**Background**

Drain contractors and town works departments need to see inside small sewers before they dig or reline. We sell inspection gear to them from a catalogue and have a reel, tether and tablet, but no vehicle for the smallest pipes. We need a wheeled crawler that carries a camera and is hauled back by its tether.

**Goals**

- Run in pipes with a bore of 150 mm and up, 120 m from the manhole, at 15 m/min or more, and steer.
- Look ahead, and square at the wall anywhere round the pipe, with a 2 MP picture and its own light.
- Let the user change the camera head on site with the hull still sealed.
- Take a later kit of six smaller wheels without opening the hull.

**Constraints**

- Volume: 150 a year. Factory cost: 5,000 euro at most, bought parts included.
- At most 550 mm long, to turn from the manhole into the pipe, and at most 8 kg, to be lowered by hand on the tether.
- The tether ends in an M30 x 1.5 coupling round a six-pin plug. It leaves along the pipe during a run and straight up while lowering.
- A stuck crawler is pulled back along the pipe with 1.5 kN.
- The reel feeds 48 V through 120 m of 1 mm² cores, with one data pair. Rated draw is 62 W.
- Sewage, grit and hosing down; IP68 at 10 m of water; -10 to 50 °C.
- We are a machining shop with an assembly bench. There is 4,000 euro for tooling, and one fitter builds each crawler.

# The design

**What the 150 mm bore leaves**

1. **Wheels set the height.** I take 90 mm tyres, which leave 16 mm under the hull. With 70 mm tyres the same hull would clear the floor by only 6 mm. The crawler is 129 mm over the wheel bolts and 106 mm high. In the smallest bore the rounded tyre shoulders bear about 48 degrees from the vertical, and the pipe's centre lies 53 mm above the tyres' lowest points.

2. **Boards go above the motors.** The three boards are 62, 76 and 36 mm long. In line behind the motors they would add 174 mm to a 470 mm crawler, and 550 is the limit. They stand on a tray under the lid's raised part instead.

3. **The hull is aluminium.** The milled 6061 body holds roughly 360 cm³ of metal. In stainless it would weigh 1.9 kg more and break the 8 kg limit. The side plates, which stand in the grit beside the wheels, are 316.

**Two motors for six axle ends**

4. **One motor a side.** This steers the crawler. The motor well is 206 x 34 mm, and the motors are 28 mm thick and 75 long. Four do not fit: two abreast need 56 mm. Two lie nose to nose, each driving its side's middle axle through a 16:32 bevel pair. Brushed motors need only simple bridges, which serves the cost aim.

5. **Gears join the axles.** Axles 85 mm apart carry 40-tooth gears of module 1, with 45-tooth idlers between them, so all wheels on a side turn the same way. The middle axle ends in the same cone as the others and stays bare for the six-wheel kit.

6. **Torque and speed.** 6,000 rpm / 50 / 2 gives 60 rpm, or 17 m/min on the full tyre. In the smallest bore the tyre rolls on a 42 mm radius, which gives 15.8. The tyres there carry 66 N / cos 48° = 99 N. At a friction of 0.6 they slip at 99 x 0.6 / 2 x 0.042 = 1.2 N m a side. Seal drag is estimated at 0.5. The drive is rated at 2 N m, with a peak of 3.

**Keeping sewage out**

7. **Gas inside.** Ten metres of water is 1 bar, so the hull is filled with nitrogen to 1 bar. An unfilled hull would draw sewage in through any leak. Down to about that depth this one leaks outward, and a sensor reports it. Dry gas also keeps the window clear in the cold. A relief valve opens at 1.5 bar, when the lid pulls with about 214 x 48 mm x 0.15 = 1,540 N, or 128 N on each of 12 M3 screws.

8. **Two seals a shaft.** Wheel, roll and pan shafts each run in a pair of four-lobed rings with grease between them, on hardened, ground stainless 420. The wheel bosses are one piece with the side plates, so no seal housing can be pushed out there.

**Looking square at the wall**

9. **Roll and pan.** A fork that swung sideways from its root would reach 108 mm off the centre line, where the pipe offers 75. I roll the fork endlessly about the crawler's length and pan the pod 110 degrees each way within it.

10. **The head hangs 7 mm below its roll axis.** This brings the lens nearer the pipe's centre but widens the sweep to R56.6. In a 150 mm bore 4.2 mm remains.

11. **Roll drive.** A 0.2 N m right-angle gearmotor works through 19:57 teeth and is rated at 0.5 N m on the head; seals and weight take an estimated 0.42. Two angular contact bearings carry the head on a hollow spindle. A 12-way slip ring passes power and data.

12. **Pan drive.** A 12 mm gearmotor of 0.18 N m drives a 16:32 toothed belt, rated at 0.3 N m on the pod against an estimated need of 0.22. Its clutch slips at 0.28 N m, which pulls the belt with 0.28 / 0.0076 = 37 N. The small pulley has its own bearings, so the motor gives torque only.

13. **A head that unplugs.** One hexagon collar draws the spindle into the nose. A key pin enters first, then the thread catches, then the contacts meet. Both connector inserts are potted and sealed, and the head has its own gas fill.

**Hauled back by the tail**

14. **A hinged tail.** The barrel swings from level to upright on two hollow pivots. Power passes through one and data through the other, so no lead shows outside.

15. **The 1.5 kN path.** Each pivot takes 750 N, about 30 MPa at its outer seal groove. In the smallest bore the tyre bears 56 mm from the centre plane. With two wheels caught, each outer axle bearing then takes 750 x 35 / 12.5 = 2,100 N against a static rating of about 2.3 kN, and each inner one 750 x 22.5 / 12.5 = 1,350 N against about 1.5 kN. The axle sees about 95 MPa at its cross hole, before stress concentration.

**Power down 120 m**

16. The cores have 4.3 ohm. At 62 W they carry 1.5 A, and 42 V arrive. The power board works down to 28 V and makes 24 V for the wheels and 12 V for modem and head. When the crawler is hauled back, the wheels drive their motors as generators, so a chopper feeds a 27 ohm resistor on the hull's floor.

**Making 150 a year**

- Housings and covers: milled from solid, since castings would use up the tooling money. The body's well is 66 mm deep, so its corners are R6.5 for a stiff cutter.
- Fork: both bearing seats are reamed in line while the block is whole; the gap is cut afterwards.
- Axles, spindle and trunnions: turned, hardened and ground.
- Spur gears: hobbed; those of the wheel drive are 42CrMo4, hardened.
- Tyres: nitrile, 600 a year, from the one mould. It parts on the rib between the two rows of tread grooves.
- Tray and camera carrier: laser-cut flat sheet with clinched standoffs.
- Bought: motors, bearings, bevel gears, seals, slip ring, connectors, camera, modem, valves and glass.

**Assembly and service**

1. Press the bearings into the body; fit nose, brake resistor, bevel wheels and motors.
2. Build each side plate with seals, axles and gears, then bring it home. The middle axle plugs into its bevel wheel, so a side comes off later with the lid shut, once the gas is let off.
3. Build the tail, feeding the leads through the pivots, and bolt it on.
4. Fit tray, boards and leads; test; close the lid.
5. Fit the pan motor and its pulley in the fork. Set the pod between the cheeks; push in glands, bearings and trunnions; add belt, camera and bezel.
6. Build the roll drive on the back cover and close the head.
7. Fill hull and head separately, plug the head in and fit the wheels. An M8 screw in the face disc pushes off a wheel that sticks.

**Check against the brief**

- 150 mm bore: met. A full head roll has 4.2 mm to spare, so deposits can stop it.
- 120 m run: to be tested. On a flat floor the tyres pull about 66 x 0.6 = 40 N, and wet tether may ask for more than that 0.33 N a metre. Its weight must be asked of the buyer and its drag worked out.
- 15 m/min: not shown. 15.8 in the smallest bore leaves 5% for motor tolerance and tyre wear; if the speed under load falls short, the motors need a faster gearbox. Steering: to be tested. The sides drive separately, but with wheels 170 mm apart on a 100 mm track the tyres must slip a lot in a turn, and the torque for that is not yet worked out.
- View: met in range, with 110 degrees of pan and endless roll; the torque margins of both drives are to be tested. Picture: met, 2 MP. Light: four lamps, to be tested.
- Head change with the hull sealed: met; the nose's socket is tight to 5 bar unmated.
- Six-wheel kit: met, with tyres under 85 mm.
- Length: met, 470 mm, or 478 with the camera panned halfway. Mass: met on estimates of 6.7 to 7.1 kg, to be weighed.
- Tether coupling, along and upward: met, M30 x 1.5 with stops at 0 and 90 degrees.
- 1.5 kN: missed at the worst. If two wheels share it evenly, all their bearings stay just inside their static ratings. If one wheel takes it all, its outer bearing sees 4.2 kN and its inner one 2.7, and both may be marked. At 4.2 / 2.3 = 1.8 times their static rating they still turn, since slow bearings that may run noisily are allowed 2, though not under jerks. This stays open: the bearings must be rated above 4.2 and 2.7 kN, or the buyer must say whether new ones after such a pull will do. The axle then sees 190 MPa at its cross hole, where the notch must be reckoned in.
- 62 W: missed with everything at full. The wheel motors take 48 W, which leaves 14 for everything else; modem and head take up to 12 x 1.32 = 15.8, before losses. The controller must rest the head's motors while the wheels pull at their rating. That leaves 6 W for losses, which need a sum.
- IP68 at 10 m, grit, hosing down (which IP68 does not cover), and -10 to 50 °C: to be tested.
- 5,000 euro: not costed. Brushed motors, bar stock and a single mould serve it. Parts and the one fitter's hours must be priced, and the mould quoted against the 4,000 euro for tooling.
- There is no holding brake, and shorted motor windings only slow a roll; on a slope the seal drag must hold the crawler. At the estimated 0.5 N m a side it holds 2 x 0.5 / 0.045 = 22 N, where a fall of one in ten pulls with 6.6.

design.py (build123d, millimetres) builds the pieces and their assembly, and ends with product, the parts list, where each made piece names the folder of its shop programs. Its other words: bodies: what moves as one, the first standing still; joins: how the copies of a body hold; joints: a tree, each at 0 in the pose drawn; stops: copies that meet at the end of a range; couples: gears, screws, belts and cables; rolls: how it runs on the floor; cables: drawn only; order: each copy with the way it comes from, and how far; show: about six seconds of the product at work; along: threaded on before the wire is fixed; yearly: how many are made in a year; spec: the ratings, loads, sizes and flows of such a product; drives: what moves each axis. Part 1 of 3:

FILE: design.py
"""Tethered sewer inspection crawler for pipes from DN150, with a pan-and-roll camera head."""

from math import acos, asin, atan, atan2, cos, degrees, hypot, pi, radians, sin, sqrt, tan

from build123d import *


# Heights on the body count from the axle line. "Out" is the distance from the centre plane.

# ---- Shop standards
PITCH = {1.6: 0.35, 2: 0.4, 2.5: 0.45, 3: 0.5, 4: 0.7, 5: 0.8, 6: 1, 8: 1.25}
CLEAR = {1.6: 1.8, 2: 2.4, 2.5: 2.9, 3: 3.4, 4: 4.5, 6: 6.6}
SINK = {1.6: 3.3, 2: 4.4, 2.5: 4.9, 3: 6}
CAP_HEAD = {1.6: (3, 1.5), 2: (3.8, 1.5), 2.5: (4.5, 2), 3: (5.5, 2.5), 4: (7, 3)}  # ISO 4762: head, key
FLAT_HEAD = {2: 3.8, 2.5: 5.6}  # ISO 14581 M2, ISO 10642 M2.5
LEAD_IN = 0.4
SLIP, TIGHT = 0.04, 0.04
RING_GRIP, PIN_GRIP = 0.01, 0.02  # a bearing's seat is M7, a dowel's hole S7
CLOSING = 0.03  # a thin sleeve's bore closes by this when it is pressed in
PIN_SLIP = 0.03  # a dowel slides or turns in a D8 hole
CORD, GROOVE_W, GROOVE_D, LAND = 1.5, 2, 1.15, 1.2  # O-rings in a face
ROD_GROOVE = 2.4  # a rod's groove is this much smaller than its bore
X_GROOVE_W, X_GROOVE_D, SEAL_GAP = 1.85, 1.3, 0.2  # a four-lobed ring on a turning shaft lies in a closed groove, and seals both ways
BOARD_T, STUD_D = 1.6, 4.2

# ---- Body, side plates and lid
TYRE_D, AXLE_PITCH = 90, 85
BODY_L, BODY_OUT, BODY_LOW, BODY_TOP = 220, 30, -29, 46
ROOM_L, ROOM_R, WELL_OUT, BAY_OUT, FLOOR, LEDGE = 206, 6.5, 17, 20, -20, 21
GEAR_FLOOR, GEAR_GAP, GEAR_WAIST = 23, 0.6, 30
PLATE_T, PLATE_EDGE = 5, 1
PLATE_OUT = BODY_OUT + PLATE_T
PLATE_SCREWS = [(s * x, h) for s in (-1, 1) for x, h in ((22, -25), (66, -25), (104, -25), (66, 39), (98, 39))]
LID_L, LID_W, LID_T, LID_R, LID_SINK, LID_STEP = 218, 65, 5, 2, 2, 1
CROWN_L, CROWN_W, CROWN_H, CROWN_LEAN = 196, 47, 10, 1.5
LID_ROOM = (186, 38, 11.5)
LID_CORD, LID_GROOVE_W, LID_GROOVE_D = 2, 2.7, 1.5
LID_SCREWS = [(s * x, t * 27) for s in (-1, 1) for x in (21, 61, 104) for t in (-1, 1)]
VENT_X, VENT_H, VENT_LUG = -45, 4, (9, 8)

# ---- Wheel drives
MODULE, AXLE_TEETH, IDLER_TEETH, GEAR_W, GEAR_HUB, BACKLASH = 1, 40, 45, 5.4, 0.3, 0.07
AXLES, IDLERS = (-AXLE_PITCH, 0, AXLE_PITCH), (-AXLE_PITCH / 2, AXLE_PITCH / 2)
AXLE_BEARING = (15, 19.2, 28, 7)  # 6902, in each boss: bore, inner ring, outside, width
END_BEARING = (12, 15.8, 24, 6)  # 6901, at a wheel axle's inner end
BEVEL_BEARING, BEVEL_FLANGE = (15, 17.6, 24, 5), (26, 1.1)  # F6802, under each bevel wheel: its flange lies on the inside of the wall, and takes the teeth's thrust
AXLE_D, AXLE_LAND, AXLE_SEALS = END_BEARING[0], 17, (37.9, 40.45)  # two four-lobed rings in each boss, with grease between them
INNER_SEAT, BEVEL_SEAT, LAND_OUT, BEARING_RELIEF = WELL_OUT + 1, WELL_OUT - BEVEL_FLANGE[1], BODY_OUT + AXLE_BEARING[3], (25, 0.3)
GEAR_OUT, CLIP_T, CLIP_GROOVE, CLIP_ROOM = BODY_OUT - GEAR_HUB - GEAR_W, 1, (11.5, 1.1), 25  # DIN 471, 12 x 1, sunk in the gear's face, which clears the end bearing's outer ring
PIN_OUT, PIN_D, PIN_L, PIN_SLOT = 27.9, 3, 16, (19, 3.1)
IDLER_JOURNAL, IDLER_PIN_L, IDLER_PIN_DEPTH, IDLER_BUSH = 8, 18, 5.5, (11, 6.6)  # the idlers' pins also locate the plate on the body
PINION_TEETH, BEVEL_TEETH, BEVEL_FACE, BEVEL_END, BEVEL_BORE, BEVEL_FLAT = 16, 32, 5.5, 9, 10, 4
MOTOR_OUT, MOTOR_X, MOTOR_D, MOTOR_L, MOTOR_PILOT, MOTOR_PCD, MOTOR_SHAFT = 2.5, 25, 28, 75, 14, 22, 6
PINION_BEARING, PILOT_L = (8, 9.6, MOTOR_PILOT, 4), 1.5  # MR148, in the same bore as the motor's pilot
BRACKET_T, BRACKET_SCREWS, TRAY_SCREWS = 6, (-14, 14), (-7, 7)
BRACKET_PINS, BRACKET_PIN_DEPTH, BRACKET_PIN_HOLE = (-3.5, 3.5), 3.6, 2 + PIN_SLIP  # dowels set the bevel pair's mounting distance

# ---- Bosses and wheels
BOSS_D, BOSS_H, BOSS_LEAN, BOSS_FOOT = 36, 8, 30, 1  # bosses and caps are in one piece with the side plate
CAP_D, CAP_H, CAP_LEAN, CAP_DISH = 30, 4, 45, (12, 1)
CONE_OUT, CONE_L, CONE_D, CONE_TAPER = PLATE_OUT + BOSS_H + 0.5, 10, 16, 1 / 2.5
FLATS, FLATS_L, DRIVE_SLOT, BOLT_DEPTH = 11, 4.5, 6, 11.5  # the flats drive the wheel
WHEEL_OUT, CORE_W, CORE_D, CORE_DISH, RIM_D, RIM_T = 40, 15, 63, (40, 4), 69, 2
DISC_D, DISC_T, DISH_D, DISH_DEPTH, DISC_PCD = 67, 6, 46, 3, 57
LUGS, TREAD_GROOVE, TREAD_DEPTH, TREAD_MID, TREAD_RIB = 20, 7, 4, 6.5, 1
TYRE_STRETCH, TYRE_SQUEEZE = 1.4, 0.8
DISC_LIP = 2  # it centres the disc on the core and presses the tyre's foot
JACK_THREAD = 8  # the cone is greased; a screw in this thread of the disc pushes off a wheel that sticks
WHEEL_TURN = 72

# ---- Tray and boards
TRAY_L, TRAY_W, TRAY_T, STUD_L = 186, 39, 2, 6
BOARD_W, BOARD_INSET = 36, 3.5
POWER_X, POWER_L, CONTROL_X, CONTROL_L, MODEM_X, MODEM_L = 59, 62, -14, 76, -74, 36
POWER_PLUGS = {"tether": (26.5, 0), "drives": (-26.5, 2), "modem": (-19.5, -14.5), "head": (-12, -14.5)}
CONTROL_PLUGS = {"supply": (33.5, 0.3), "left": (21, -14.5), "right": (21, 14.5), "head": (-34, -5), "modem": (-34, 5), "brake": (9.7, 14.6)}
PAD_X, PAD_SIZE = 62, (30, 26)
RESISTOR_AT, RESISTOR_TAB, RESISTOR_DEPTH = (-80, 0), 1.3, 3.7  # the brake resistor's screw in the hull's floor; its seat is bare metal, with thermal paste

# ---- Neck and roll drive; lengths count forward from the body's front face
NECK_H = 22
NOSE_D, NOSE_T, NOSE_L, NOSE_SPIGOT, NOSE_PCD = 43, 7.5, 17.5, 22, 36
COLLAR_AF, COLLAR_FROM, COLLAR_TO, COLLAR_THREAD = 36, 8, 22, (30, 1.5)  # the thread, which is greased
COLLAR_MOUTH = 4  # plain, so that the key pin is two turns deep in its hole before the thread catches
COLLAR_DRAIN = (1.5, 10.5)
PLUG_D, PLUG_BORE, PLUG_SEAT, PLUG_L, PLUG_SEAL_L = 14, 12.5, 24, 7, 5  # each insert is potted in a shell, and sealed behind its shoulder
PLUG_SCREW_AT, SOCKET_SCREW_AT, DIMPLE, SHROUD = 11, -3.5, 0.5, (11, 4)  # a set screw in a dimple holds each shell
KEY_R, KEY_DEPTH, KEY_OUT = 9, 5, 9
KEYWAY, PLUG_KEY = (2.5, 7.6, 3), 8  # width, reach of its centre, depth: it clocks an insert, and ends short of the seal
SPINDLE_FLANGE, SPINDLE_SEAL, SPINDLE_END = (28, 2.5), 14.5, 44
SLIP_RING, SLIP_FLANGE, ROTOR_L, ROTOR_HOLE = (PLUG_BORE, 19.5, 5), (19.6, 1), 15, 8  # the rotor's plugs pass that hole
ROLL_BEARING = (20, 23.8, 32, 7)  # 71804, back to back: their load lines stand 19 apart
ROLL_LAND, ROLL_SEALS = 22, (23.4, 26)  # two four-lobed rings with grease between them, on a hardened land
HUB_D, HUB_FROM, HUB_SEAT, HUB_RELIEF, HUB_TO = 38, 22.5, 29, 26, 42
HEAD_VALVE = (-14, -28)  # the head has a fill of its own
ROLL_MODULE, ROLL_TEETH, ROLL_PINION_TEETH, ROLL_GEAR_W = 0.5, 57, 19, 5  # the gear bears on the inner rings, and leaves the slip ring's flange free
ROLL_PINION_W, ROLL_GEAR_WEB, ROLL_GEAR_ROOM = 4, 2.3, 30.2
PINION_PIN, PINION_PIN_DEPTH = (3.5, 9.8), 4.4  # the roll pinion runs on it, so that the motor's shaft gives torque only
PINION_FOOT, PINION_HUB, PINION_PLAY = (5.5, 1.4), (7, 4), 0.1
ROLL_PCD, ROLL_MAGNET, ROLL_PIN_DEPTH, ROLL_SCREW_DEPTH = 16.2, (3, 4), 2.8, 4.5
ROLL_GEAR_AT, ROTOR_FROM = HUB_SEAT + 2 * ROLL_BEARING[3], SPINDLE_END - 4.9
ROLL_CENTRES, PINION_L = ROLL_MODULE * (ROLL_TEETH + ROLL_PINION_TEETH) / 2, PINION_FOOT[1] + ROLL_PINION_W + PINION_HUB[1]
CASE_T, CASE_WALL, CASE_POST, CASE_BOX = 11, 2.5, 2, (-27, -25, 27.5, 19)
CASE_SCREWS, CASE_PIN, CASE_PIN_DEPTH = [(-15, 15), (15, 15), (0, -21)], (21, 0), 3
CASE_CORNER = (8, 16)  # cut away, to pass the pan motor's plate
HEAD_BOARD_BOX, HEAD_BOARD_ARM, HEAD_BOARD_R, HEAD_BOARD_HOLE = (-9, -15, 28, 19), (-26, 10.5), 4, ROTOR_HOLE
HEAD_BOARD_SCREWS = [(23.5, -10.5), (23, 11), (-22.2, 14.7)]
HEAD_PLUGS = {"data": (8.5, 0), "roll": (-1.5, -11.5), "pan": (12.5, -11.5), "video": (-15.2, 15.5), "pod": (-7.3, 15.5), "supply": (1.1, 15.5),
              "roll home": (9, 15.5), "pan home": (15.9, 15.5)}
MICRO_SHAFT, MICRO_FLAT, ROLL_SHAFT_L, PAN_SHAFT_L, ROLL_MOTOR_SCREWS, PAN_MOTOR_SCREWS = 3, 1, 5, 9.5, 13, 9
MICRO_BORE = (MICRO_SHAFT + 0.1, MICRO_FLAT + 0.04)  # the greased shaft floats in it, and takes no side load

# ---- Fork and pan drive; lengths count from the pan axis
FORK_AT, HEAD_DROP = 38, 7
FORK_BACK, FORK_FRONT, FORK_H, FORK_OUT, FORK_R = 76, -32, 66, 37, 14
BASE_T, CHEEK_IN, CROTCH_R, FORK_BLEND = 30, 27.5, 4.5, 2
BASE_ROOM, BASE_ROOM_R = (58, 54, 28), 6
BACK_T, BACK_INSET, BACK_SCREWS = 3, 1, (64, 56)
COVER_T, COVER_BLEND, COVER_ROOM, COVER_EDGE = 4, 3, 2, 3.5
COVER_SCREWS = [(x, s * h) for s in (-1, 1) for x, h in ((FORK_FRONT + COVER_EDGE, 13), (8, FORK_H / 2 - COVER_EDGE), (58, FORK_H / 2 - COVER_EDGE), (FORK_BACK - COVER_EDGE, 13))]
CHEEK_FLOOR, CHEEK_RIM = 34.5, 9
PAN_BEARING, PAN_FLANGE = (12, 13.6, 18, 4), (19.5, 0.8)  # F6701
GLAND_L, GLAND_FROM, GLAND_SEALS = 5.6, 24.8, (0.65, 3.1)  # two four-lobed rings with grease between them
GLAND_GAP = 0.3  # the gland's nose stands in the pod's side, and makes a labyrinth with it
TRUNNION_LAND, TRUNNION_D, TRUNNION_RAMP = PAN_BEARING[0] - 0.02, 10, (11.2, 0.75)  # the thin end passes bearing and seals untouched
BELT_PITCH, BELT_TEETH, BELT_W, BELT_T, BELT_LINE = 3, 62, 3, 1.25, 0.38  # 3GT
BELT_GROOVE, BELT_FLARE, BELT_TIP = (0.9, 1.17), 9, 0.3  # a 3GT groove: radius and depth, the flanks' angle, the tips' radius
POD_PULLEY_TEETH, MOTOR_PULLEY_TEETH, PULLEY_GAP, PULLEY_FLANGE, PULLEY_W = 32, 16, 0.3, 0.5, 3.3
PULLEY_BEARING = (6, 7, 10, 3)  # MR106, two in the cheek: they carry the belt's pull
PAN_PLATE, PAN_PLATE_T, PAN_PLATE_SCREWS, HEAD_SLOT = (-6, -6.3, 13, 6.3), 4, [(9.5, -3), (9.5, 3)], (3.6, 2.4)
PULLEY_FROM, PAN_MOTOR_OUT = CHEEK_FLOOR - 2 * PULLEY_BEARING[3], BASE_ROOM[0] / 2 - PAN_PLATE_T
ROLLER = PINION_BEARING  # it runs on the belt's back, on an eccentric
TENSION_D, TENSION_W, TENSION_THROW, TENSION_PUSH, BELT_SLACK = ROLLER[2], ROLLER[3] + PULLEY_GAP, 1.2, 3.5, 0.25
BELT_SPAN = BELT_PITCH * (BELT_TEETH - (POD_PULLEY_TEETH + MOTOR_PULLEY_TEETH) / 2) / 2
BELT_CENTRES = BELT_SPAN - (BELT_PITCH * (POD_PULLEY_TEETH - MOTOR_PULLEY_TEETH) / pi) ** 2 / (8 * BELT_SPAN) - BELT_SLACK
PAN_MOTOR_H = -15
PAN_MOTOR_X = sqrt(BELT_CENTRES**2 - PAN_MOTOR_H**2)
BELT_TURN = Rot(0, 0, degrees(atan(PAN_MOTOR_H / PAN_MOTOR_X)))
WIRE_SLOT, PAN_HOME, MAGNET_DEPTH = (53.7, 19.5), (14, -14), 3.5  # the magnet is potted over
PAN_RANGE, PAN_STOP, STOP_R, STOP_T, STOP_D = 110, 113, 13, 1.2, 3
TRUNNION_BORE, TRUNNION_SCREW, TRUNNION_FLAT, TRUNNION_SEAL = 6, 19.5, 4.2, 22.7

# ---- Camera pod
POD_W, POD_H, POD_FRONT, POD_BACK, POD_BEVEL, POD_R = 54, 56, -20, 37, 8, 2  # its back swings clear of the fork's crotch
POD_GROOVES, POD_GROOVE_PITCH, POD_GROOVE, POD_GROOVE_X = 8, 5, (42, 2.5, 0.8), 5  # ribs on top
LAMP_ROOM, LAMP_ROOM_R, SHELF = (46, 45), 9, -9
CAMERA_ROOM, CAMERA_ROOM_R, POD_FLOOR = (34, 34), 4.2, 17
CAMERA_HOLES, CAMERA_STUD, CARRIER_W, CARRIER_T, CARRIER_SCREWS = 28, 18, 37, 1.5, 39
CAMERA_PAD = (22, 28, 2.4)  # it leads the camera's heat into the pod's floor
BEZEL_T, BEZEL_BOSS, BEZEL_SCREWS, LENS_D, LENS_RIM = 8.7, 0.8, (47, 49), 27, 35
LAMPS, LAMP_D, LAMP_RIM, LAMP_HOLE = (29, 37), 9, 12.5, 5.2
LAMP_GLASS, LAMP_GLASS_AT = (6, 6), 1.3  # a glass rod, put in from behind against a lip
LAMP_THREAD, LAMP_RING_AT, LAMP_THREAD_TO, LAMP_SEAL = (9, 0.5), 0.3, 3.2, 5.5  # a screwed ring holds the rod and shuts its O-ring's groove
WINDOW_D, WINDOW_T, RING_T, RING_THREAD = 33, 3, 3.5, (34, 0.5)
WINDOW_SEAT = RING_T + WINDOW_T + 0.1  # the glass bears on its O-ring, clear of the metal
LAMP_BOARD_SCREWS, LAMP_BOARD_HOLE, LAMP_PLUG = 39.6, 22, (0, -15.5)

# ---- Tail; lengths count back from the hinge
TAIL_H, HINGE_AT = 14, 33
TAIL_PLATE, TAIL_PLATE_LOW, TAIL_PLATE_TOP = (62, 6), -37, 30
TAIL_SCREWS = [(s * 25, h) for s in (-1, 1) for h in (-32, 20.5)]
LUG_IN, LUG_OUT, LUG_R, TONGUE_R, TONGUE_GAP = 12, 23, 17.5, 13, 1
WIRE_ROOM, WIRE_ROOM_H, WIRE_HOLE = (42, 20, 9), 3, (14, 20)
PIVOT_D, PIVOT_BORE, PIVOT_END, PIVOT_HEAD = 12, 7, 3.8, (14, 1.2)
PIVOT_SEALS, PIVOT_BUSH = (5.7, 15), (14, 3.5)
CHANNEL_W, CHANNEL_L, CHANNEL_FLOOR = 14.5, 9, 18  # the lead is laid in it by hand, before the lug's cover goes on
WIRE_WAY, WIRE_WAY_OUT, SLEEVE_L = 7, 17, 8
LUG_COVER, LUG_COVER_T, LUG_SCREWS = (-24.5, -12, 16, 12), 2.5, [(12.6, 0), (-20.5, -8.5), (-20.5, 8.5)]
BARREL_D, BARREL_FROM, BARREL_TO, BARREL_END = 46, 16, 53, 61
SPANNER_HOLES = [(s * 15.5, 11) for s in (-1, 1)]
END_D, END_CONE, END_L, END_HOLE_AT, END_THREAD = 39, 9, 18, 13.5, (30, 1.5)  # the tether's coupling is M30 x 1.5
SOCKET_D, SOCKET_L, SOCKET_FLANGE, SOCKET_PCD, SOCKET_SEAL = 16, 9, (27, 2), 23, 4  # the socket is flanged, and goes in without turning
PLUG_ROOM, TAIL_PLUG = (15, 12), (10, 18, 6)  # the leads end in a plug behind it, with slack to draw it out
BLOCK_FROM, BLOCK_L, BLOCK_SEAT, BLOCK_OUT, BLOCK_LOW, BLOCK_TOP = 17, 28, 18, 42, -17, 8
BLOCK_MID, BLOCK_SCREW_AT, BLOCK_SCREW_PITCH, VALVE_OUT = -3.5, 16, 14, 35  # a filling chuck of 18 passes the lug's cover

# ---- Frames
UNDER = (Align.CENTER, Align.CENTER, Align.MAX)
OVER = (Align.CENTER, Align.CENTER, Align.MIN)
LEFT, RIGHT = Plane.XZ, Plane((0, 0, 0), x_dir=(-1, 0, 0), z_dir=(0, 1, 0))
FAR = Plane((0, 0, 0), x_dir=(1, 0, 0), z_dir=(0, 1, 0))
AHEAD, ASTERN = Plane((0, 0, 0), x_dir=(0, -1, 0), z_dir=(-1, 0, 0)), Plane.YZ
FLIP = Rot(0, 180, 0)


# ======== Features and outlines that several pieces share


def half_section(*corners, broken=chamfer):
    """The half section of a round piece. A corner is (diameter, z), or (diameter, z, size) where it is broken."""
    with BuildSketch(Plane.XZ) as outline:
        Polygon(*[(corner[0] / 2, corner[1]) for corner in corners], align=None)
        for d, z, *edge in corners:
            if edge:
                broken(outline.vertices().sort_by_distance((d / 2, z, 0))[0], edge[0])
    return outline.sketch


def rod_groove(d, bore, z):
    """The four corners, with z rising, of an O-ring groove at z on a rod of diameter d."""
    low, high, root = z - GROOVE_W / 2, z + GROOVE_W / 2, bore - ROD_GROOVE
    return (d, low), (root, low), (root, high), (d, high)


def seal_groove(shaft, z):
    """The four corners, with z rising from there, of a four-lobed ring's groove round a shaft."""
    bore, root = shaft + SEAL_GAP, shaft + 2 * X_GROOVE_D
    return (bore, z), (root, z), (root, z + X_GROOVE_W), (bore, z + X_GROOVE_W)


def keyway():
    """A blind slot beside a plug's bore, on +x."""
    width, reach, depth = KEYWAY
    with BuildSketch() as outline, Locations((reach / 2, 0)):
        SlotCenterToCenter(reach, width)
    return extrude(outline.sketch, depth, mode=Mode.PRIVATE)


def drilled(d, depth):
    Cylinder(d / 2, depth, align=UNDER, mode=Mode.SUBTRACT)


def seat(d, depth, lead=LEAD_IN):
    """A fitting bore with its lead-in."""
    drilled(d, depth)
    Cone(d / 2, d / 2 + lead, lead, align=UNDER, mode=Mode.SUBTRACT)


def tapped(d, engaged, pitch=None):
    """A blind tapped hole for a screw that goes in so far."""
    pitch = pitch or PITCH[d]
    drilled(d, engaged + 1.6 * pitch)
    drilled(d - pitch, engaged + 3.2 * pitch)


def reamed(d, depth):
    """A blind hole for a dowel pin."""
    drilled(d - PIN_GRIP, depth)
    drilled(d - 0.1, depth + 0.6)


def counterbored(d, depth, through):
    drilled(SINK[d], depth)
    drilled(CLEAR[d], through)


def rounded(width, height, radius, grow=0, at=(0, 0)):
    with BuildSketch() as outline:
        with Locations(at):
            RectangleRounded(width + 2 * grow, height + 2 * grow, radius + grow)
    return outline.sketch


def boxed(box, radius):
    x0, y0, x1, y1 = box
    return rounded(x1 - x0, y1 - y0, radius, at=((x0 + x1) / 2, (y0 + y1) / 2))


def band(outline, land=LAND, width=GROOVE_W):
    """An O-ring groove that runs round a room."""
    return outline(land + width) - outline(land)


def d_shape(d, flat):
    """A round with one flat, which faces +y."""
    with BuildSketch() as outline:
        Circle(d / 2)
        with Locations((0, flat + d / 2)):
            Rectangle(d, d, mode=Mode.SUBTRACT)
    return outline.sketch


def polar(radius, angle):
    return radius * cos(angle), radius * sin(angle)


def flank_angle(module, teeth, radius):
    """Half the angle that an involute tooth of 20 degrees takes up at this radius."""
    pitch, pressure = module * teeth / 2, radians(20)
    here = acos(min(pitch * cos(pressure) / radius, 1))
    return (pi / 2 - BACKLASH) * module / (2 * pitch) + tan(pressure) - pressure - (tan(here) - here)


def spur_outline(module, teeth):
    """A spur gear, one tooth on +x."""
    pitch = module * teeth / 2
    root, tip = pitch - 1.25 * module, pitch + module
    base = pitch * cos(radians(20))
    foot = base if base > root + 0.1 else root
    radii = (foot, (foot + tip) / 2, tip)
    angles = [flank_angle(module, teeth, radius) for radius in radii]
    edges = []
    for k in range(teeth):
        middle, following = 2 * pi * k / teeth, 2 * pi * (k + 1) / teeth
        rising = [polar(r, middle - a) for r, a in zip(radii, angles)]
        falling = [polar(r, middle + a) for r, a in zip(radii, angles)]
        gap = [polar(root, a) for a in (middle + angles[0], (middle + following) / 2, following - angles[0])]
        edges += [Edge.make_three_point_arc(*arc) for arc in (rising, (rising[-1], polar(tip, middle), falling[-1]), falling, gap)]
        if foot > root:
            edges += [Edge.make_line(polar(root, middle - angles[0]), rising[0]), Edge.make_line(falling[0], gap[0])]
    return Face(Wire(edges))


def pulley_d(teeth):
    return BELT_PITCH * teeth / pi - 2 * BELT_LINE


def pulley_outline(teeth):
    (radius, depth), flare, rim = BELT_GROOVE, radians(BELT_FLARE), pulley_d(teeth) / 2
    foot, top = (-radius * sin(flare), radius * cos(flare)), (radius, radius / cos(flare) + radius * tan(flare))
    with BuildSketch() as groove:
        with BuildLine():
            flanks = Polyline(foot, top, (top[0], -top[1]), (foot[0], -foot[1]))
            ThreePointArc(flanks @ 1, (-radius, 0), flanks @ 0)
        make_face()
    with BuildSketch() as outline:
        Circle(rim)
        with PolarLocations(rim + radius - depth, teeth):
            add(groove.sketch, mode=Mode.SUBTRACT)
        fillet([v for v in outline.vertices() if hypot(v.X, v.Y) > rim - 0.001], BELT_TIP)
    return outline.sketch


def gear_room(grow=0):
    """The greased pocket round one side's five gears."""
    with BuildSketch() as outline:
        for places, teeth in ((AXLES, AXLE_TEETH), (IDLERS, IDLER_TEETH)):
            with Locations([(x, 0) for x in places]):
                Circle(MODULE * (teeth + 2) / 2 + GEAR_GAP + grow)
        fillet([v for v in outline.vertices() if abs(v.Y) > 1], GEAR_WAIST - grow)
    return outline.sketch


def board_bay(grow=0):
    return rounded(ROOM_L, 2 * BAY_OUT, ROOM_R, grow)


def base_room(grow=0):
    return rounded(*BASE_ROOM[:2], BASE_ROOM_R, grow)


def lamp_room(grow=0):
    return rounded(*LAMP_ROOM, LAMP_ROOM_R, grow)


def wire_room(grow=0):
    return rounded(*WIRE_ROOM[:2], 4.5, grow, at=(0, WIRE_ROOM_H))


def cheek_room(grow=0):
    return rounded(FORK_BACK - FORK_FRONT - 2 * CHEEK_RIM, FORK_H - 2 * CHEEK_RIM, FORK_R - CHEEK_RIM, grow, at=((FORK_BACK + FORK_FRONT) / 2, 0))


def wire_slot(grow=0):
    return rounded(10, 6, 2.9, grow, at=(WIRE_SLOT[0], -WIRE_SLOT[1]))


def channel(grow=0):
    """The wire channel in a lug's outer face, from the hinge forward."""
    with BuildSketch() as outline:
        with Locations((-CHANNEL_L / 2, 0)):
            SlotOverall(CHANNEL_L + CHANNEL_W + 2 * grow, CHANNEL_W + 2 * grow)
    return outline.sketch


def pod_grooves():
    with BuildSketch() as outline:
        with Locations((POD_GROOVE_X, 0)), GridLocations(0, POD_GROOVE_PITCH, 1, POD_GROOVES):
            SlotOverall(*POD_GROOVE[:2])
    return outline.sketch


def cheek_outline():
    with BuildSketch() as outline:
        with Locations(((FORK_BACK + FORK_FRONT) / 2, 0)):
            Rectangle(FORK_BACK - FORK_FRONT, FORK_H)
        fillet(outline.vertices().group_by(Axis.X)[0], FORK_R)
    return outline.sketch


def block_outline(grow=0):
    """The valve block's foot, seen from the near side: x back from its front face, y up."""
    return boxed((-grow, BLOCK_LOW - grow, BLOCK_L + grow, BLOCK_TOP + grow), 2 + grow)


def grid(width, height):
    return [(s * width / 2, t * height / 2) for s in (-1, 1) for t in (-1, 1)]


def circle_of(diameter, count, start=0):
    return [polar(diameter / 2, radians(start + 360 * k / count)) for k in range(count)]


def board_holes(length):
    return grid(length - 2 * BOARD_INSET, BOARD_W - 2 * BOARD_INSET)


TRAY_STUDS = [(at + x, y) for at, length in ((POWER_X, POWER_L), (CONTROL_X, CONTROL_L), (MODEM_X, MODEM_L)) for x, y in board_holes(length)]
TRAY_HOLES = [(s * (MOTOR_X - BRACKET_T / 2), y) for s in (-1, 1) for y in TRAY_SCREWS]
TENSION_AT = Vector(BELT_CENTRES / 2, (pulley_d(POD_PULLEY_TEETH) + pulley_d(MOTOR_PULLEY_TEETH)) / 4 + BELT_T + TENSION_D / 2 - TENSION_PUSH)
TENSION_SCREW = BELT_TURN * Pos(TENSION_AT) * Pos(TENSION_THROW, 0)
BLOCK_SCREWS = [(BLOCK_SCREW_AT + x, BLOCK_MID + y) for x, y in grid(BLOCK_SCREW_PITCH, BLOCK_SCREW_PITCH)]
ROLL_SCREWS = circle_of(ROLL_PCD, 3, 60)
CASE_VENT, ROLL_PIN, ROLL_HOME = circle_of(ROLL_PCD, 3)
SOCKET_SCREWS = circle_of(SOCKET_PCD, 4, 45)


# ======== Hull


def make_body():
    with BuildPart() as body:
        with Locations((0, 0, BODY_TOP)):
            Box(BODY_L, 2 * BODY_OUT, BODY_TOP - BODY_LOW, align=UNDER)
        top = Plane.XY.offset(BODY_TOP)
        extrude(top * board_bay(), LEDGE - BODY_TOP, mode=Mode.SUBTRACT)
        extrude(top * rounded(ROOM_L, 2 * WELL_OUT, ROOM_R), FLOOR - BODY_TOP, mode=Mode.SUBTRACT)
        extrude(top * band(board_bay, width=LID_GROOVE_W), -LID_GROOVE_D, mode=Mode.SUBTRACT)
        with Locations(top), Locations(LID_SCREWS):
            tapped(3, 5)
        with Locations((*RESISTOR_AT, FLOOR)):
            tapped(3, RESISTOR_DEPTH)
        for side in (LEFT, RIGHT):
            extrude(side.offset(BODY_OUT) * gear_room(), GEAR_FLOOR - BODY_OUT, mode=Mode.SUBTRACT)
            with Locations(side.offset(BODY_OUT)), Locations(PLATE_SCREWS):
                tapped(3, 6)
            wall = GEAR_FLOOR - WELL_OUT
            with Locations(side.offset(GEAR_FLOOR)):
                with Locations([(x, 0) for x in AXLES[::2]]):
                    seat(END_BEARING[2] - RING_GRIP, GEAR_FLOOR - INNER_SEAT)
                    drilled(END_BEARING[2] - 2, wall)
                seat(BEVEL_BEARING[2] - RING_GRIP, wall)
                with Locations([(x, 0) for x in IDLERS]):
                    seat(IDLER_JOURNAL + PIN_SLIP, wall)
                with Locations([(BRACKET_T / 2 - MOTOR_X, h) for h in BRACKET_SCREWS]):
                    counterbored(3, 3, wall)
                with Locations([(BRACKET_T / 2 - MOTOR_X, h) for h in BRACKET_PINS]):
                    drilled(BRACKET_PIN_HOLE, wall)
        end_wall = (BODY_L - ROOM_L) / 2 + 1
        with Locations(AHEAD.offset(BODY_L / 2)), Locations((0, NECK_H)):
            drilled(NOSE_SPIGOT, end_wall)
            drilled(NOSE_SPIGOT + 2 * GROOVE_W, GROOVE_D)
            with Locations(circle_of(NOSE_PCD, 4, 45)):
                tapped(2.5, 4)
        with Locations(ASTERN.offset(BODY_L / 2)):
            with Locations((0, WIRE_HOLE[1])):
                seat(WIRE_HOLE[0], end_wall)
            with Locations([(y, TAIL_H + h) for y, h in TAIL_SCREWS]):
                tapped(4, 6)
    return body.part


def boss_section(d, height, lean):
    """A cone with a short foot, on the side plate."""
    top = d - 2 * (height - BOSS_FOOT) * tan(radians(lean))
    return half_section((0, PLATE_T), (d, PLATE_T), (d, PLATE_T + BOSS_FOOT), (top, PLATE_T + height), (0, PLATE_T + height))


def make_side_plate():
    """z = 0 on the body. Each boss holds an axle's bearing and its two seals; each cap backs an idler's pin."""
    (_, _, bearing, width), (relief, gap), top = AXLE_BEARING, BEARING_RELIEF, PLATE_T + BOSS_H
    bore, grooves = AXLE_LAND + SEAL_GAP, [corner for out in AXLE_SEALS for corner in seal_groove(AXLE_LAND, out - BODY_OUT)]
    with BuildPart() as plate:
        with Locations((0, (BODY_TOP + BODY_LOW) / 2)):
            Box(BODY_L, BODY_TOP - BODY_LOW, PLATE_T, align=OVER)
        chamfer(plate.faces().sort_by(Axis.Z)[-1].edges().filter_by(Axis.Y), PLATE_EDGE)
        extrude(band(gear_room, land=0.3), GROOVE_D, mode=Mode.SUBTRACT)
        boss = revolve(boss_section(BOSS_D, BOSS_H, BOSS_LEAN), mode=Mode.PRIVATE)
        cap = revolve(boss_section(CAP_D, CAP_H, CAP_LEAN), mode=Mode.PRIVATE)
        seals = revolve(half_section((0, width), (relief, width), (relief, width + gap), (bore, width + gap), *grooves, (bore, top - 0.3), (bore + 0.6, top), (0, top)), mode=Mode.PRIVATE)
        with Locations([(x, 0) for x in AXLES]):
            add(boss)
            add(seals, mode=Mode.SUBTRACT)
            with Locations(FLIP):
                seat(bearing - RING_GRIP, width)
        with Locations([(x, 0) for x in IDLERS]):
            add(cap)
            with Locations((0, 0, PLATE_T + CAP_H)):
                drilled(*CAP_DISH)
            with Locations(FLIP):
                reamed(IDLER_JOURNAL, IDLER_PIN_DEPTH)
        with Locations((0, 0, PLATE_T)), Locations(PLATE_SCREWS):
            counterbored(3, 3, PLATE_T)
    return plate.part


def crown_outline(height):
    """The lid's raised part, this far above the flange."""
    inset = 2 * CROWN_LEAN * height / CROWN_H
    return rounded(CROWN_L - inset, CROWN_W - inset, LID_R + CROWN_LEAN - inset / 2)


def make_lid():
    with BuildPart() as lid:
        extrude(rounded(LID_L, LID_W, LID_R), LID_T - LID_STEP)
        extrude(rounded(LID_L, LID_W, LID_R, -LID_STEP), LID_T)
        loft([Plane.XY.offset(LID_T + height) * crown_outline(height) for height in (0, CROWN_H)], ruled=True)
        with Locations((VENT_X, -LID_W / 4)):
            Box(VENT_LUG[0], LID_W / 2, VENT_LUG[1], align=OVER)
        extrude(rounded(*LID_ROOM[:2], ROOM_R), LID_ROOM[2], mode=Mode.SUBTRACT)
        with Locations((0, 0, LID_T)), Locations(LID_SCREWS):
            counterbored(3, LID_SINK, LID_T)
        with Locations(LEFT.offset(LID_W / 2)), Locations((VENT_X, VENT_H)):
            tapped(5, 6)
            drilled(2.5, (LID_W - LID_ROOM[1]) / 2)
    return lid.part


def make_tray():
    with BuildPart() as tray:
        extrude(rounded(TRAY_L, TRAY_W, 3), TRAY_T)
        with Locations((0, 0, TRAY_T)):
            with Locations(TRAY_STUDS):
                drilled(STUD_D, TRAY_T)
            with Locations(TRAY_HOLES):
                drilled(CLEAR[3], TRAY_T)
    return tray.part


def bare_board(outline, holes, d, window=0):
    with BuildPart() as board:
        extrude(outline, BOARD_T)
        with Locations((0, 0, BOARD_T)):
            if window:
                drilled(window, BOARD_T)
            with Locations(holes):
                drilled(d, BOARD_T)
    return board.part


def make_power_board():
    return bare_board(rounded(POWER_L, BOARD_W, 2), board_holes(POWER_L), 2.7)


def make_controller_board():
    return bare_board(rounded(CONTROL_L, BOARD_W, 2), board_holes(CONTROL_L), 2.7)


def make_head_board():
    (x0, y0, x1, y1), (arm_x, arm_y) = HEAD_BOARD_BOX, HEAD_BOARD_ARM
    with BuildSketch() as outline:
        Polygon((x0, y0), (x1, y0), (x1, y1), (arm_x, y1), (arm_x, arm_y), (x0, arm_y), align=None)
        fillet(outline.vertices(), HEAD_BOARD_R)
    return bare_board(outline.sketch, HEAD_BOARD_SCREWS, 2.2, HEAD_BOARD_HOLE)


def make_lamp_board():
    return bare_board(lamp_room(-0.5), circle_of(LAMP_BOARD_SCREWS, 2), 2.2, LAMP_BOARD_HOLE)


# ======== Wheel drives


def cone_d(out):
    return CONE_D - (out - CONE_OUT) * CONE_TAPER


def half_axle(*end):
    """z is the distance from the centre plane; end gives the corners of its inner end. The outer journal and the seal land are hardened and ground."""
    journal, outer, tip, (root, width) = AXLE_D - 0.02, AXLE_BEARING[0] + RING_GRIP, CONE_OUT + CONE_L, CLIP_GROOVE
    with BuildPart() as axle:
        revolve(half_section(*end, (journal, GEAR_OUT), (root, GEAR_OUT), (root, GEAR_OUT + width), (journal, GEAR_OUT + width),
                             (journal, BODY_OUT + 0.1), (outer, BODY_OUT + 0.1, 0.3), (outer, LAND_OUT), (AXLE_LAND, LAND_OUT, LEAD_IN), (AXLE_LAND, PLATE_OUT + BOSS_H),
                             (CONE_D, CONE_OUT), (cone_d(tip), tip, LEAD_IN), (0, tip)))
        with Locations((0, 0, tip)):
            tapped(6, BOLT_DEPTH)
            with Locations([(0, s * (FLATS + CONE_D) / 2) for s in (-1, 1)]):
                Box(CONE_D, CONE_D, FLATS_L, align=UNDER, mode=Mode.SUBTRACT)
        with Locations(Plane.YZ.offset(AXLE_D)), Locations((0, PIN_OUT)):
            drilled(PIN_D - PIN_GRIP, 2 * AXLE_D)
    return axle.part


def make_wheel_axle():
    return half_axle((0, INNER_SEAT), (AXLE_D - 0.02, INNER_SEAT, 0.8))


def make_middle_axle():
    """Its inner end plugs into the bevel wheel."""
    plug, shoulder = BEVEL_BORE - 0.02, GEAR_OUT - 1
    with BuildPart() as axle:
        add(half_axle((0, BEVEL_END), (plug, BEVEL_END, 0.8), (plug, shoulder), (AXLE_D - 0.02, shoulder, 0.2)))
        with Locations((0, BEVEL_FLAT + AXLE_D / 2, INNER_SEAT)):
            Box(AXLE_D, AXLE_D, INNER_SEAT, align=UNDER, mode=Mode.SUBTRACT)
    return axle.part


def make_axle_gear():
    top, floor = GEAR_W + GEAR_HUB, CLIP_GROOVE[1]
    with BuildPart() as gear:
        extrude(spur_outline(MODULE, AXLE_TEETH), GEAR_W, dir=(0, 0, 1))
        Cylinder(AXLE_BEARING[1] / 2, top, align=OVER)
        with Locations((0, 0, top)):
            seat(AXLE_D, top, 0.3)
        with Locations(FLIP):
            drilled(CLIP_ROOM, floor)
        with BuildSketch():
            SlotOverall(*PIN_SLOT)
        extrude(amount=top, mode=Mode.SUBTRACT)
    return gear.part


def make_idler_gear():
    with BuildPart() as gear:
        extrude(spur_outline(MODULE, IDLER_TEETH), GEAR_W, dir=(0, 0, 1))
        with Locations((0, 0, GEAR_W)):
            seat(IDLER_BUSH[0], GEAR_W)
    return gear.part


def make_idler_bush():
    bore, d, length = IDLER_JOURNAL + SLIP + CLOSING, IDLER_BUSH[0] + TIGHT, IDLER_BUSH[1]
    with BuildPart() as bush:
        revolve(half_section((bore, 0), (d, 0), (d, length, 0.3), (bore, length, 0.3)))
    return bush.part


def make_motor_bracket():
    """z along the motor's shaft, from its face; -x lies against the body's wall."""
    wall = MOTOR_OUT - WELL_OUT
    with BuildPart() as bracket:
        extrude(boxed((wall, FLOOR + 0.5, MOTOR_D / 2, LEDGE), 1), BRACKET_T)
        with Locations(FLIP, Pos(0, 0, BRACKET_T)):
            seat(MOTOR_PILOT - RING_GRIP, BRACKET_T, 0.3)
        with Locations((0, 0, BRACKET_T)), Locations(circle_of(MOTOR_PCD, 4, 45)):
            counterbored(3, 3, BRACKET_T)
        with Locations([Pos(wall, h, BRACKET_T / 2) * Rot(0, -90, 0) for h in BRACKET_SCREWS]):
            tapped(3, 5)
        with Locations([Pos(wall, h, BRACKET_T / 2) * Rot(0, -90, 0) for h in BRACKET_PINS]):
            reamed(2, BRACKET_PIN_DEPTH)
        with Locations([Pos(MOTOR_OUT + y, LEDGE, BRACKET_T / 2) * Rot(-90, 0, 0) for y in TRAY_SCREWS]):
            tapped(3, 6)
    return bracket.part


def make_wheel_core():
    """z = 0 on its inner face."""
    (dish, mouth), neck = CORE_DISH, CONE_OUT + CONE_L - FLATS_L + 0.5 - WHEEL_OUT
    with BuildPart() as core:
        revolve(half_section((dish, 0, 0.5), (RIM_D, 0, 0.5), (RIM_D, RIM_T), (CORE_D, RIM_T), (CORE_D, CORE_W, 0.8), (FLATS, CORE_W),
                             (FLATS, neck), (cone_d(WHEEL_OUT + neck), neck), (cone_d(WHEEL_OUT + mouth), mouth), (dish, mouth)))
        with BuildSketch(Plane.XY.offset(CORE_W)):
            SlotOverall(20, FLATS + 0.1)
        extrude(amount=-DRIVE_SLOT, mode=Mode.SUBTRACT)
        with Locations((0, 0, CORE_W)), Locations(circle_of(DISC_PCD, 6)):
            tapped(3, 6)
    return core.part


def make_face_disc():
    recess, floor = CORE_D + 0.1, DISC_T - DISH_DEPTH
    with BuildPart() as disc:
        revolve(half_section((JACK_THREAD, 0), (recess, 0), (recess, -DISC_LIP), (DISC_D, -DISC_LIP), (DISC_D, DISC_T, 0.5), (DISH_D + 1, DISC_T), (DISH_D - 1, floor),
                             (JACK_THREAD, floor)))
        with Locations((0, 0, DISC_T)), Locations(circle_of(DISC_PCD, 6)):
            counterbored(3, 3, DISC_T)
    return disc.part


def make_tyre():
    """z = 0 on its inner face. It is stretched onto the core, and its foot is squeezed by the face disc."""
    bore, foot, outer, floor = CORE_D - TYRE_STRETCH, CORE_W - DISC_LIP + TYRE_SQUEEZE, CORE_W + DISC_T - 1, TYRE_D - 2 * TREAD_DEPTH
    outer_groove = [(floor, TREAD_MID + TREAD_RIB / 2), (floor, 12, 6), (75, 17), (73, outer + 1), (TYRE_D + 2, outer + 1), (TYRE_D + 2, TREAD_MID + TREAD_RIB / 2)]
    inner_groove = [(floor, TREAD_MID - TREAD_RIB / 2), (TYRE_D + 2, TREAD_MID - TREAD_RIB / 2), (TYRE_D + 2, -1), (76, -1), (floor, 3, 3)]
    with BuildPart() as tyre:
        revolve(half_section((bore, RIM_T), (RIM_D + 0.2, RIM_T), (RIM_D + 0.2, 0), (TYRE_D, 0, 4), (TYRE_D, 14, 9), (73, outer, 2),
                             (DISC_D + 0.2, outer), (DISC_D + 0.2, foot), (bore, foot), broken=fillet))
        for start, groove in ((0, outer_groove), (180 / LUGS, inner_groove)):
            cutter = extrude(half_section(*groove, broken=fillet), TREAD_GROOVE / 2, both=True, mode=Mode.PRIVATE)
            with PolarLocations(0, LUGS, start):
                add(cutter, mode=Mode.SUBTRACT)
    return tyre.part


# ======== Neck and roll drive: z forward from the body's front face, y up


NOSE_FROM, SPINDLE_FROM = (ROOM_L - BODY_L) / 2, NOSE_T + 0.5


def make_nose():
    """Its socket goes in from the hull's side, so that the fill presses it onto its shoulder."""
    thread, pitch = COLLAR_THREAD
    spigot, relief, shoulder = NOSE_SPIGOT - SLIP, thread - 1.5 * pitch, NOSE_FROM + PLUG_L
    with BuildPart() as nose:
        revolve(half_section((PLUG_D, NOSE_FROM, LEAD_IN), (spigot, NOSE_FROM, 0.8), (spigot, 0), (NOSE_D, 0), (NOSE_D, NOSE_T, 0.5), (relief, NOSE_T), (relief, NOSE_T + 2.5),
                             (thread, NOSE_T + 2.5), (thread, NOSE_L, 1), (PLUG_SEAT, NOSE_L, 0.6), (PLUG_SEAT, NOSE_T), (PLUG_BORE, NOSE_T),
                             (PLUG_BORE, shoulder, 0.5), (PLUG_D, shoulder)))
        add(Pos(0, 0, NOSE_FROM) * keyway(), mode=Mode.SUBTRACT)
        with Locations(Pos(0, -NOSE_SPIGOT / 2, SOCKET_SCREW_AT) * Rot(90, 0, 0)):
            drilled(3, NOSE_SPIGOT / 2)
        with Locations((0, 0, NOSE_T)):
            with Locations(circle_of(NOSE_PCD, 4, 45)):
                counterbored(2.5, NOSE_T - 2, NOSE_T)
            with Locations((0, KEY_R)):
                reamed(2, KEY_DEPTH)
    return nose.part


def make_collar():
    thread, pitch = COLLAR_THREAD
    lip, corners = NOSE_L + SPINDLE_FLANGE[1], COLLAR_AF / cos(radians(30))
    with BuildPart() as collar:
        revolve(half_section((thread + 0.4, COLLAR_FROM), (COLLAR_AF + 2, COLLAR_FROM), (corners - 0.6, COLLAR_FROM + 0.8), (corners - 0.6, COLLAR_TO - 1.4), (COLLAR_AF, COLLAR_TO),
                             (ROLL_LAND + 0.5, COLLAR_TO), (ROLL_LAND + 0.5, lip), (thread + 0.4, lip), (thread + 0.4, lip - 2.5), (thread, lip - 2.5),
                             (thread, COLLAR_FROM + COLLAR_MOUTH), (thread + 0.4, COLLAR_FROM + COLLAR_MOUTH)))
        with BuildSketch():
            RegularPolygon(corners / 2, 6)
        extrude(amount=COLLAR_TO, mode=Mode.INTERSECT)
        with Locations(Rot(0, 0, 30) * Pos(COLLAR_AF / 2, 0, COLLAR_DRAIN[1]) * Rot(0, 90, 0)):
            drilled(COLLAR_DRAIN[0], COLLAR_AF / 2)
    return collar.part

def make_spindle():
    """The roll gear is screwed to its end, and clamps the bearings' inner rings. The seal land is hardened and ground."""
    spigot, journal, flange, shoulder = PLUG_SEAT - SLIP, ROLL_BEARING[0], SPINDLE_FLANGE[0], NOSE_L + SPINDLE_FLANGE[1]
    with BuildPart() as spindle:
        revolve(half_section((PLUG_D, SPINDLE_FROM, LEAD_IN), (spigot, SPINDLE_FROM, 0.6), *rod_groove(spigot, PLUG_SEAT, SPINDLE_SEAL), (spigot, NOSE_L), (flange, NOSE_L), (flange, shoulder),
                             (ROLL_LAND, shoulder), (ROLL_LAND, HUB_SEAT, LEAD_IN), (journal, HUB_SEAT), (journal, SPINDLE_END, 0.3), (PLUG_BORE, SPINDLE_END, 0.3),
                             (PLUG_BORE, SPINDLE_FROM + PLUG_L, 0.5), (PLUG_D, SPINDLE_FROM + PLUG_L)))
        add(Pos(0, 0, SPINDLE_FROM) * keyway(), mode=Mode.SUBTRACT)
        with Locations(Pos(0, KEY_R, SPINDLE_FROM) * FLIP):
            seat(2.1, KEY_OUT, 0.3)
        with Locations(Pos(0, -PLUG_SEAT / 2, PLUG_SCREW_AT) * Rot(90, 0, 0)):
            drilled(3, PLUG_SEAT / 2)
        with Locations((0, 0, SPINDLE_END)):
            with Locations(ROLL_SCREWS):
                tapped(2, ROLL_SCREW_DEPTH)
            with Locations(ROLL_PIN):
                reamed(2, ROLL_PIN_DEPTH)
    return spindle.part


def make_back_cover():
    """The fork's back, with the hub that turns on the spindle."""
    with BuildPart() as cover:
        face = Plane.XY.offset(FORK_AT).move(Pos(0, -HEAD_DROP))
        extrude(face * rounded(2 * FORK_OUT - 2 * BACK_INSET, FORK_H - 2 * BACK_INSET, 4), -BACK_T)
        extrude(face * base_room(-0.1), HUB_TO - FORK_AT)
        revolve(half_section((0, HUB_FROM), (HUB_D, HUB_FROM, 0.8), (HUB_D, FORK_AT), (0, FORK_AT)))
        with Locations((0, 0, HUB_TO)):
            seat(ROLL_BEARING[2] - RING_GRIP, HUB_TO - HUB_SEAT)
            with Locations(CASE_SCREWS):
                tapped(2.5, 4)
            with Locations(CASE_PIN):
                reamed(2, CASE_PIN_DEPTH)
            with Locations((-ROLL_CENTRES, 0)):
                reamed(PINION_PIN[0], PINION_PIN_DEPTH)
            with Locations(HEAD_VALVE):
                drilled(5, HUB_TO - FORK_AT + BACK_T)
        bore, grooves = ROLL_LAND + SEAL_GAP, [corner for z in ROLL_SEALS for corner in seal_groove(ROLL_LAND, z)]
        revolve(half_section((0, HUB_FROM), (bore + 0.6, HUB_FROM), (bore, HUB_FROM + 0.3), *grooves, (bore, HUB_SEAT - 0.5),
                             (HUB_RELIEF, HUB_SEAT - 0.5), (HUB_RELIEF, HUB_SEAT), (0, HUB_SEAT)), mode=Mode.SUBTRACT)
        with Locations(face), Locations(grid(*BACK_SCREWS)):
            drilled(CLEAR[3], BACK_T)
    return cover.part


def make_gear_case():
    """It holds the roll bearings in, and carries the roll motor and the head board. z = 0 on the back cover."""
    room, (x0, y0, x1, y1) = CASE_T - CASE_WALL, CASE_BOX
    with BuildPart() as case:
        with BuildSketch() as outline:
            Polygon((x0, y0), (x1 - CASE_CORNER[0], y0), (x1, y0 + CASE_CORNER[1]), (x1, y1), (x0, y1), align=None)
            fillet(outline.vertices(), 6)
        extrude(amount=CASE_T)
        with Locations((0, 0, CASE_T)), Locations(HEAD_BOARD_SCREWS):
            Cylinder(2.5, CASE_POST, align=OVER)
        with Locations(FLIP):
            drilled(ROLL_BEARING[2] + SLIP, ROLL_GEAR_AT - HUB_TO + 0.1)
            drilled(ROLL_GEAR_ROOM, room)
        with Locations(Pos(*CASE_PIN) * FLIP):
            drilled(2 + PIN_SLIP, CASE_PIN_DEPTH + 0.5)
            drilled(1.9, CASE_PIN_DEPTH + 1.1)
        extrude(rounded(12, 20, 4, at=(-ROLL_CENTRES, 0)), room, mode=Mode.SUBTRACT)
        with Locations(Pos(-ROLL_CENTRES, 0) * FLIP):
            drilled(PINION_HUB[0] + 0.5, PINION_L + 3 * PINION_PLAY)
        with Locations((0, 0, CASE_T)):
            drilled(ROTOR_HOLE, CASE_WALL)
            with Locations(CASE_VENT):
                drilled(CLEAR[2], CASE_WALL)
            with Locations((-ROLL_CENTRES, 0)):
                drilled(4, CASE_WALL)
                with Locations(circle_of(ROLL_MOTOR_SCREWS, 2, 90)):
                    drilled(CLEAR[2], CASE_WALL)
            with Locations(CASE_SCREWS):
                counterbored(2.5, CASE_T - 6, CASE_T)
        with Locations((0, 0, CASE_T + CASE_POST)), Locations(HEAD_BOARD_SCREWS):
            tapped(2, 3.4)
    return case.part


def make_roll_gear():
    """A cup over the spindle's end, which also shuts in the slip ring's flange."""
    with BuildPart() as gear:
        extrude(Pos(0, 0, 0.5) * spur_outline(ROLL_MODULE, ROLL_TEETH), ROLL_GEAR_W - 0.5, dir=(0, 0, 1))
        Cylinder(ROLL_BEARING[1] / 2, ROLL_GEAR_W, align=OVER)
        with Locations(FLIP):
            seat(ROLL_BEARING[0] + 0.02, ROLL_GEAR_W - ROLL_GEAR_WEB, 0.3)
        with Locations((0, 0, ROLL_GEAR_W)):
            for d, places in ((ROTOR_HOLE, [(0, 0)]), (CLEAR[2], ROLL_SCREWS), (2.05, [ROLL_PIN]), (ROLL_MAGNET[0] + 0.1, [ROLL_HOME])):
                with Locations(places):
                    drilled(d, ROLL_GEAR_W)
    return gear.part


PINION_BORE = (PINION_PIN[0] + PIN_SLIP, PINION_PIN[1] - PINION_PIN_DEPTH + 2 * PINION_PLAY)


def make_roll_pinion():
    """z = 0 on its foot. It turns on its pin under the teeth; the motor's shaft enters the hub."""
    (foot, low), (hub, _) = PINION_FOOT, PINION_HUB
    with BuildPart() as pinion:
        revolve(half_section((0, 0), (foot, 0), (foot, low), (hub, low), (hub, PINION_L, 0.3), (0, PINION_L)))
        extrude(Pos(0, 0, low) * spur_outline(ROLL_MODULE, ROLL_PINION_TEETH), ROLL_PINION_W, dir=(0, 0, 1))
        extrude(d_shape(*MICRO_BORE), PINION_L, mode=Mode.SUBTRACT)
        with Locations(FLIP):
            drilled(*PINION_BORE)
            drilled(PINION_PIN[0] - 0.2, PINION_BORE[1] + 0.6)
    return pinion.part


# ======== Fork and pod: the origin is on the pan axis


def make_fork():
    crotch = FORK_BACK - BASE_T
    with BuildPart() as fork:
        extrude(Plane.XZ * cheek_outline(), FORK_OUT, both=True)
        extrude(boxed((2 * FORK_FRONT, -CHEEK_IN, crotch, CHEEK_IN), CROTCH_R), FORK_H, both=True, mode=Mode.SUBTRACT)
        inner = [e for e in fork.edges() if abs(e.center().Y) < CHEEK_IN + 0.01 and e.center().X < crotch + 0.01]
        fillet([e for e in inner if abs(e.center().Z) > 1 or e.center().X < 0], FORK_BLEND)
        back = ASTERN.offset(FORK_BACK)
        extrude(back * base_room(), -BASE_ROOM[2], mode=Mode.SUBTRACT)
        extrude(back * band(base_room, land=1), -GROOVE_D, mode=Mode.SUBTRACT)
        with Locations(back), Locations(grid(*BACK_SCREWS)):
            tapped(3, 5)
        for side in (LEFT, FAR):
            extrude(side.offset(FORK_OUT) * cheek_room(), CHEEK_FLOOR - FORK_OUT, mode=Mode.SUBTRACT)
            extrude(side.offset(FORK_OUT) * band(cheek_room), -GROOVE_D, mode=Mode.SUBTRACT)
            with Locations(side.offset(FORK_OUT)), Locations(COVER_SCREWS):
                tapped(2.5, 4)
            with Locations(side.offset(CHEEK_FLOOR)):
                drilled(PAN_FLANGE[0] + 0.2, PAN_FLANGE[1])
            with Locations(side.offset(CHEEK_FLOOR - PAN_FLANGE[1])):
                seat(PAN_BEARING[2] - RING_GRIP, CHEEK_FLOOR - CHEEK_IN, 0.3)
        wall = CHEEK_FLOOR - BASE_ROOM[0] / 2
        with Locations(LEFT.offset(CHEEK_FLOOR)), Locations((PAN_MOTOR_X, PAN_MOTOR_H)):
            seat(PULLEY_BEARING[2] - RING_GRIP, wall, 0.3)
            with Locations(PAN_PLATE_SCREWS):
                counterbored(2, wall - 2, wall)
        with Locations(LEFT.offset(CHEEK_FLOOR)), Locations(TENSION_SCREW):
            tapped(2, 3)
        with Locations(FAR.offset(CHEEK_FLOOR)), Locations((-STOP_R, 0)):
            reamed(STOP_D, 4.5)
        extrude(FAR.offset(CHEEK_FLOOR) * wire_slot(), -wall - 1, mode=Mode.SUBTRACT)
    return fork.part


def make_cheek_cover():
    with BuildPart() as cover:
        extrude(cheek_outline(), COVER_T)
        fillet(cover.faces().sort_by(Axis.Z)[-1].edges().sort_by(Axis.X)[:-1], COVER_BLEND)
        extrude(cheek_room(), COVER_ROOM, mode=Mode.SUBTRACT)
        with Locations((0, 0, COVER_T)), Locations(COVER_SCREWS):
            counterbored(2.5, 2, COVER_T)
    return cover.part


def make_pan_gland():
    """Pressed into a cheek with retaining compound, ahead of the bearing. Its bore has a lead-in at each end."""
    d, bore, grooves = PAN_BEARING[2] + 0.02, PAN_BEARING[0] + SEAL_GAP, [corner for z in GLAND_SEALS for corner in seal_groove(PAN_BEARING[0], z)]
    with BuildPart() as gland:
        revolve(half_section((bore, 0, 0.2), *grooves, (bore, GLAND_L, 0.3), (d, GLAND_L), (d, 0, 0.3)))
    return gland.part


def trunnion_shank(bore, end):
    """The corners of a trunnion from inside the pod to its shoulder on the bearing; z is the distance from the centre plane.
    A ramp opens the seals onto the land, which is hardened and ground."""
    d, start, step, (foot, ramp) = TRUNNION_D - 0.02, CAMERA_ROOM[0] / 2, GLAND_FROM - 0.2, TRUNNION_RAMP
    return ((bore, start), (d, start, LEAD_IN), *rod_groove(d, TRUNNION_D, TRUNNION_SEAL), (d, step), (foot, step), (TRUNNION_LAND, step + ramp), (TRUNNION_LAND, CHEEK_FLOOR),
            (PAN_BEARING[1], CHEEK_FLOOR), (PAN_BEARING[1], CHEEK_FLOOR + PULLEY_GAP), (end, CHEEK_FLOOR + PULLEY_GAP))


def screw_flat():
    with Locations((-TRUNNION_FLAT - 2, 0, TRUNNION_SCREW)):
        Box(4, TRUNNION_D, 3.4, mode=Mode.SUBTRACT)


TEETH_OUT = CHEEK_FLOOR + PULLEY_GAP + PULLEY_FLANGE


def make_drive_trunnion():
    flange = pulley_d(POD_PULLEY_TEETH) + 2
    with BuildPart() as trunnion:
        revolve(half_section(*trunnion_shank(0, flange), (flange, TEETH_OUT), (0, TEETH_OUT)))
        extrude(Plane.XY.offset(TEETH_OUT) * pulley_outline(POD_PULLEY_TEETH), PULLEY_W)
        screw_flat()
    return trunnion.part


def make_wire_trunnion():
    """Hollow for the pod's lead. Its sector meets the stop pin just past the pan range."""
    top, rim, half = CHEEK_FLOOR + PULLEY_GAP + STOP_T, 2 * STOP_R + STOP_D, radians(180 - PAN_STOP) - asin(STOP_D / 2 / STOP_R)
    with BuildPart() as trunnion:
        revolve(half_section(*trunnion_shank(TRUNNION_BORE, rim), (rim, top), (TRUNNION_BORE, top, 1.5)))
        with BuildSketch(Plane.XY.offset(top)):
            Polygon((0, 0), polar(rim, half), (-rim, rim), (-rim, -rim), polar(rim, -half), align=None)
            Circle(PAN_BEARING[0] / 2 + 2, mode=Mode.SUBTRACT)
        extrude(amount=-STOP_T, mode=Mode.SUBTRACT)
        screw_flat()
    return trunnion.part


def make_motor_pulley():
    """z is the distance from the centre plane. Its own shaft runs in two bearings; the motor's shaft floats inside."""
    (bore, shoulder, _, _), flange, foot = PULLEY_BEARING, pulley_d(MOTOR_PULLEY_TEETH) + 1.8, CHEEK_FLOOR + PULLEY_GAP
    with BuildPart() as pulley:
        revolve(half_section((0, PULLEY_FROM), (bore - 0.02, PULLEY_FROM, 0.3), (bore - 0.02, CHEEK_FLOOR), (shoulder, CHEEK_FLOOR), (shoulder, foot), (flange, foot),
                             (flange, TEETH_OUT), (0, TEETH_OUT)))
        extrude(Plane.XY.offset(TEETH_OUT) * pulley_outline(MOTOR_PULLEY_TEETH), PULLEY_W)
        extrude(d_shape(*MICRO_BORE), TEETH_OUT + PULLEY_W, mode=Mode.SUBTRACT)
    return pulley.part
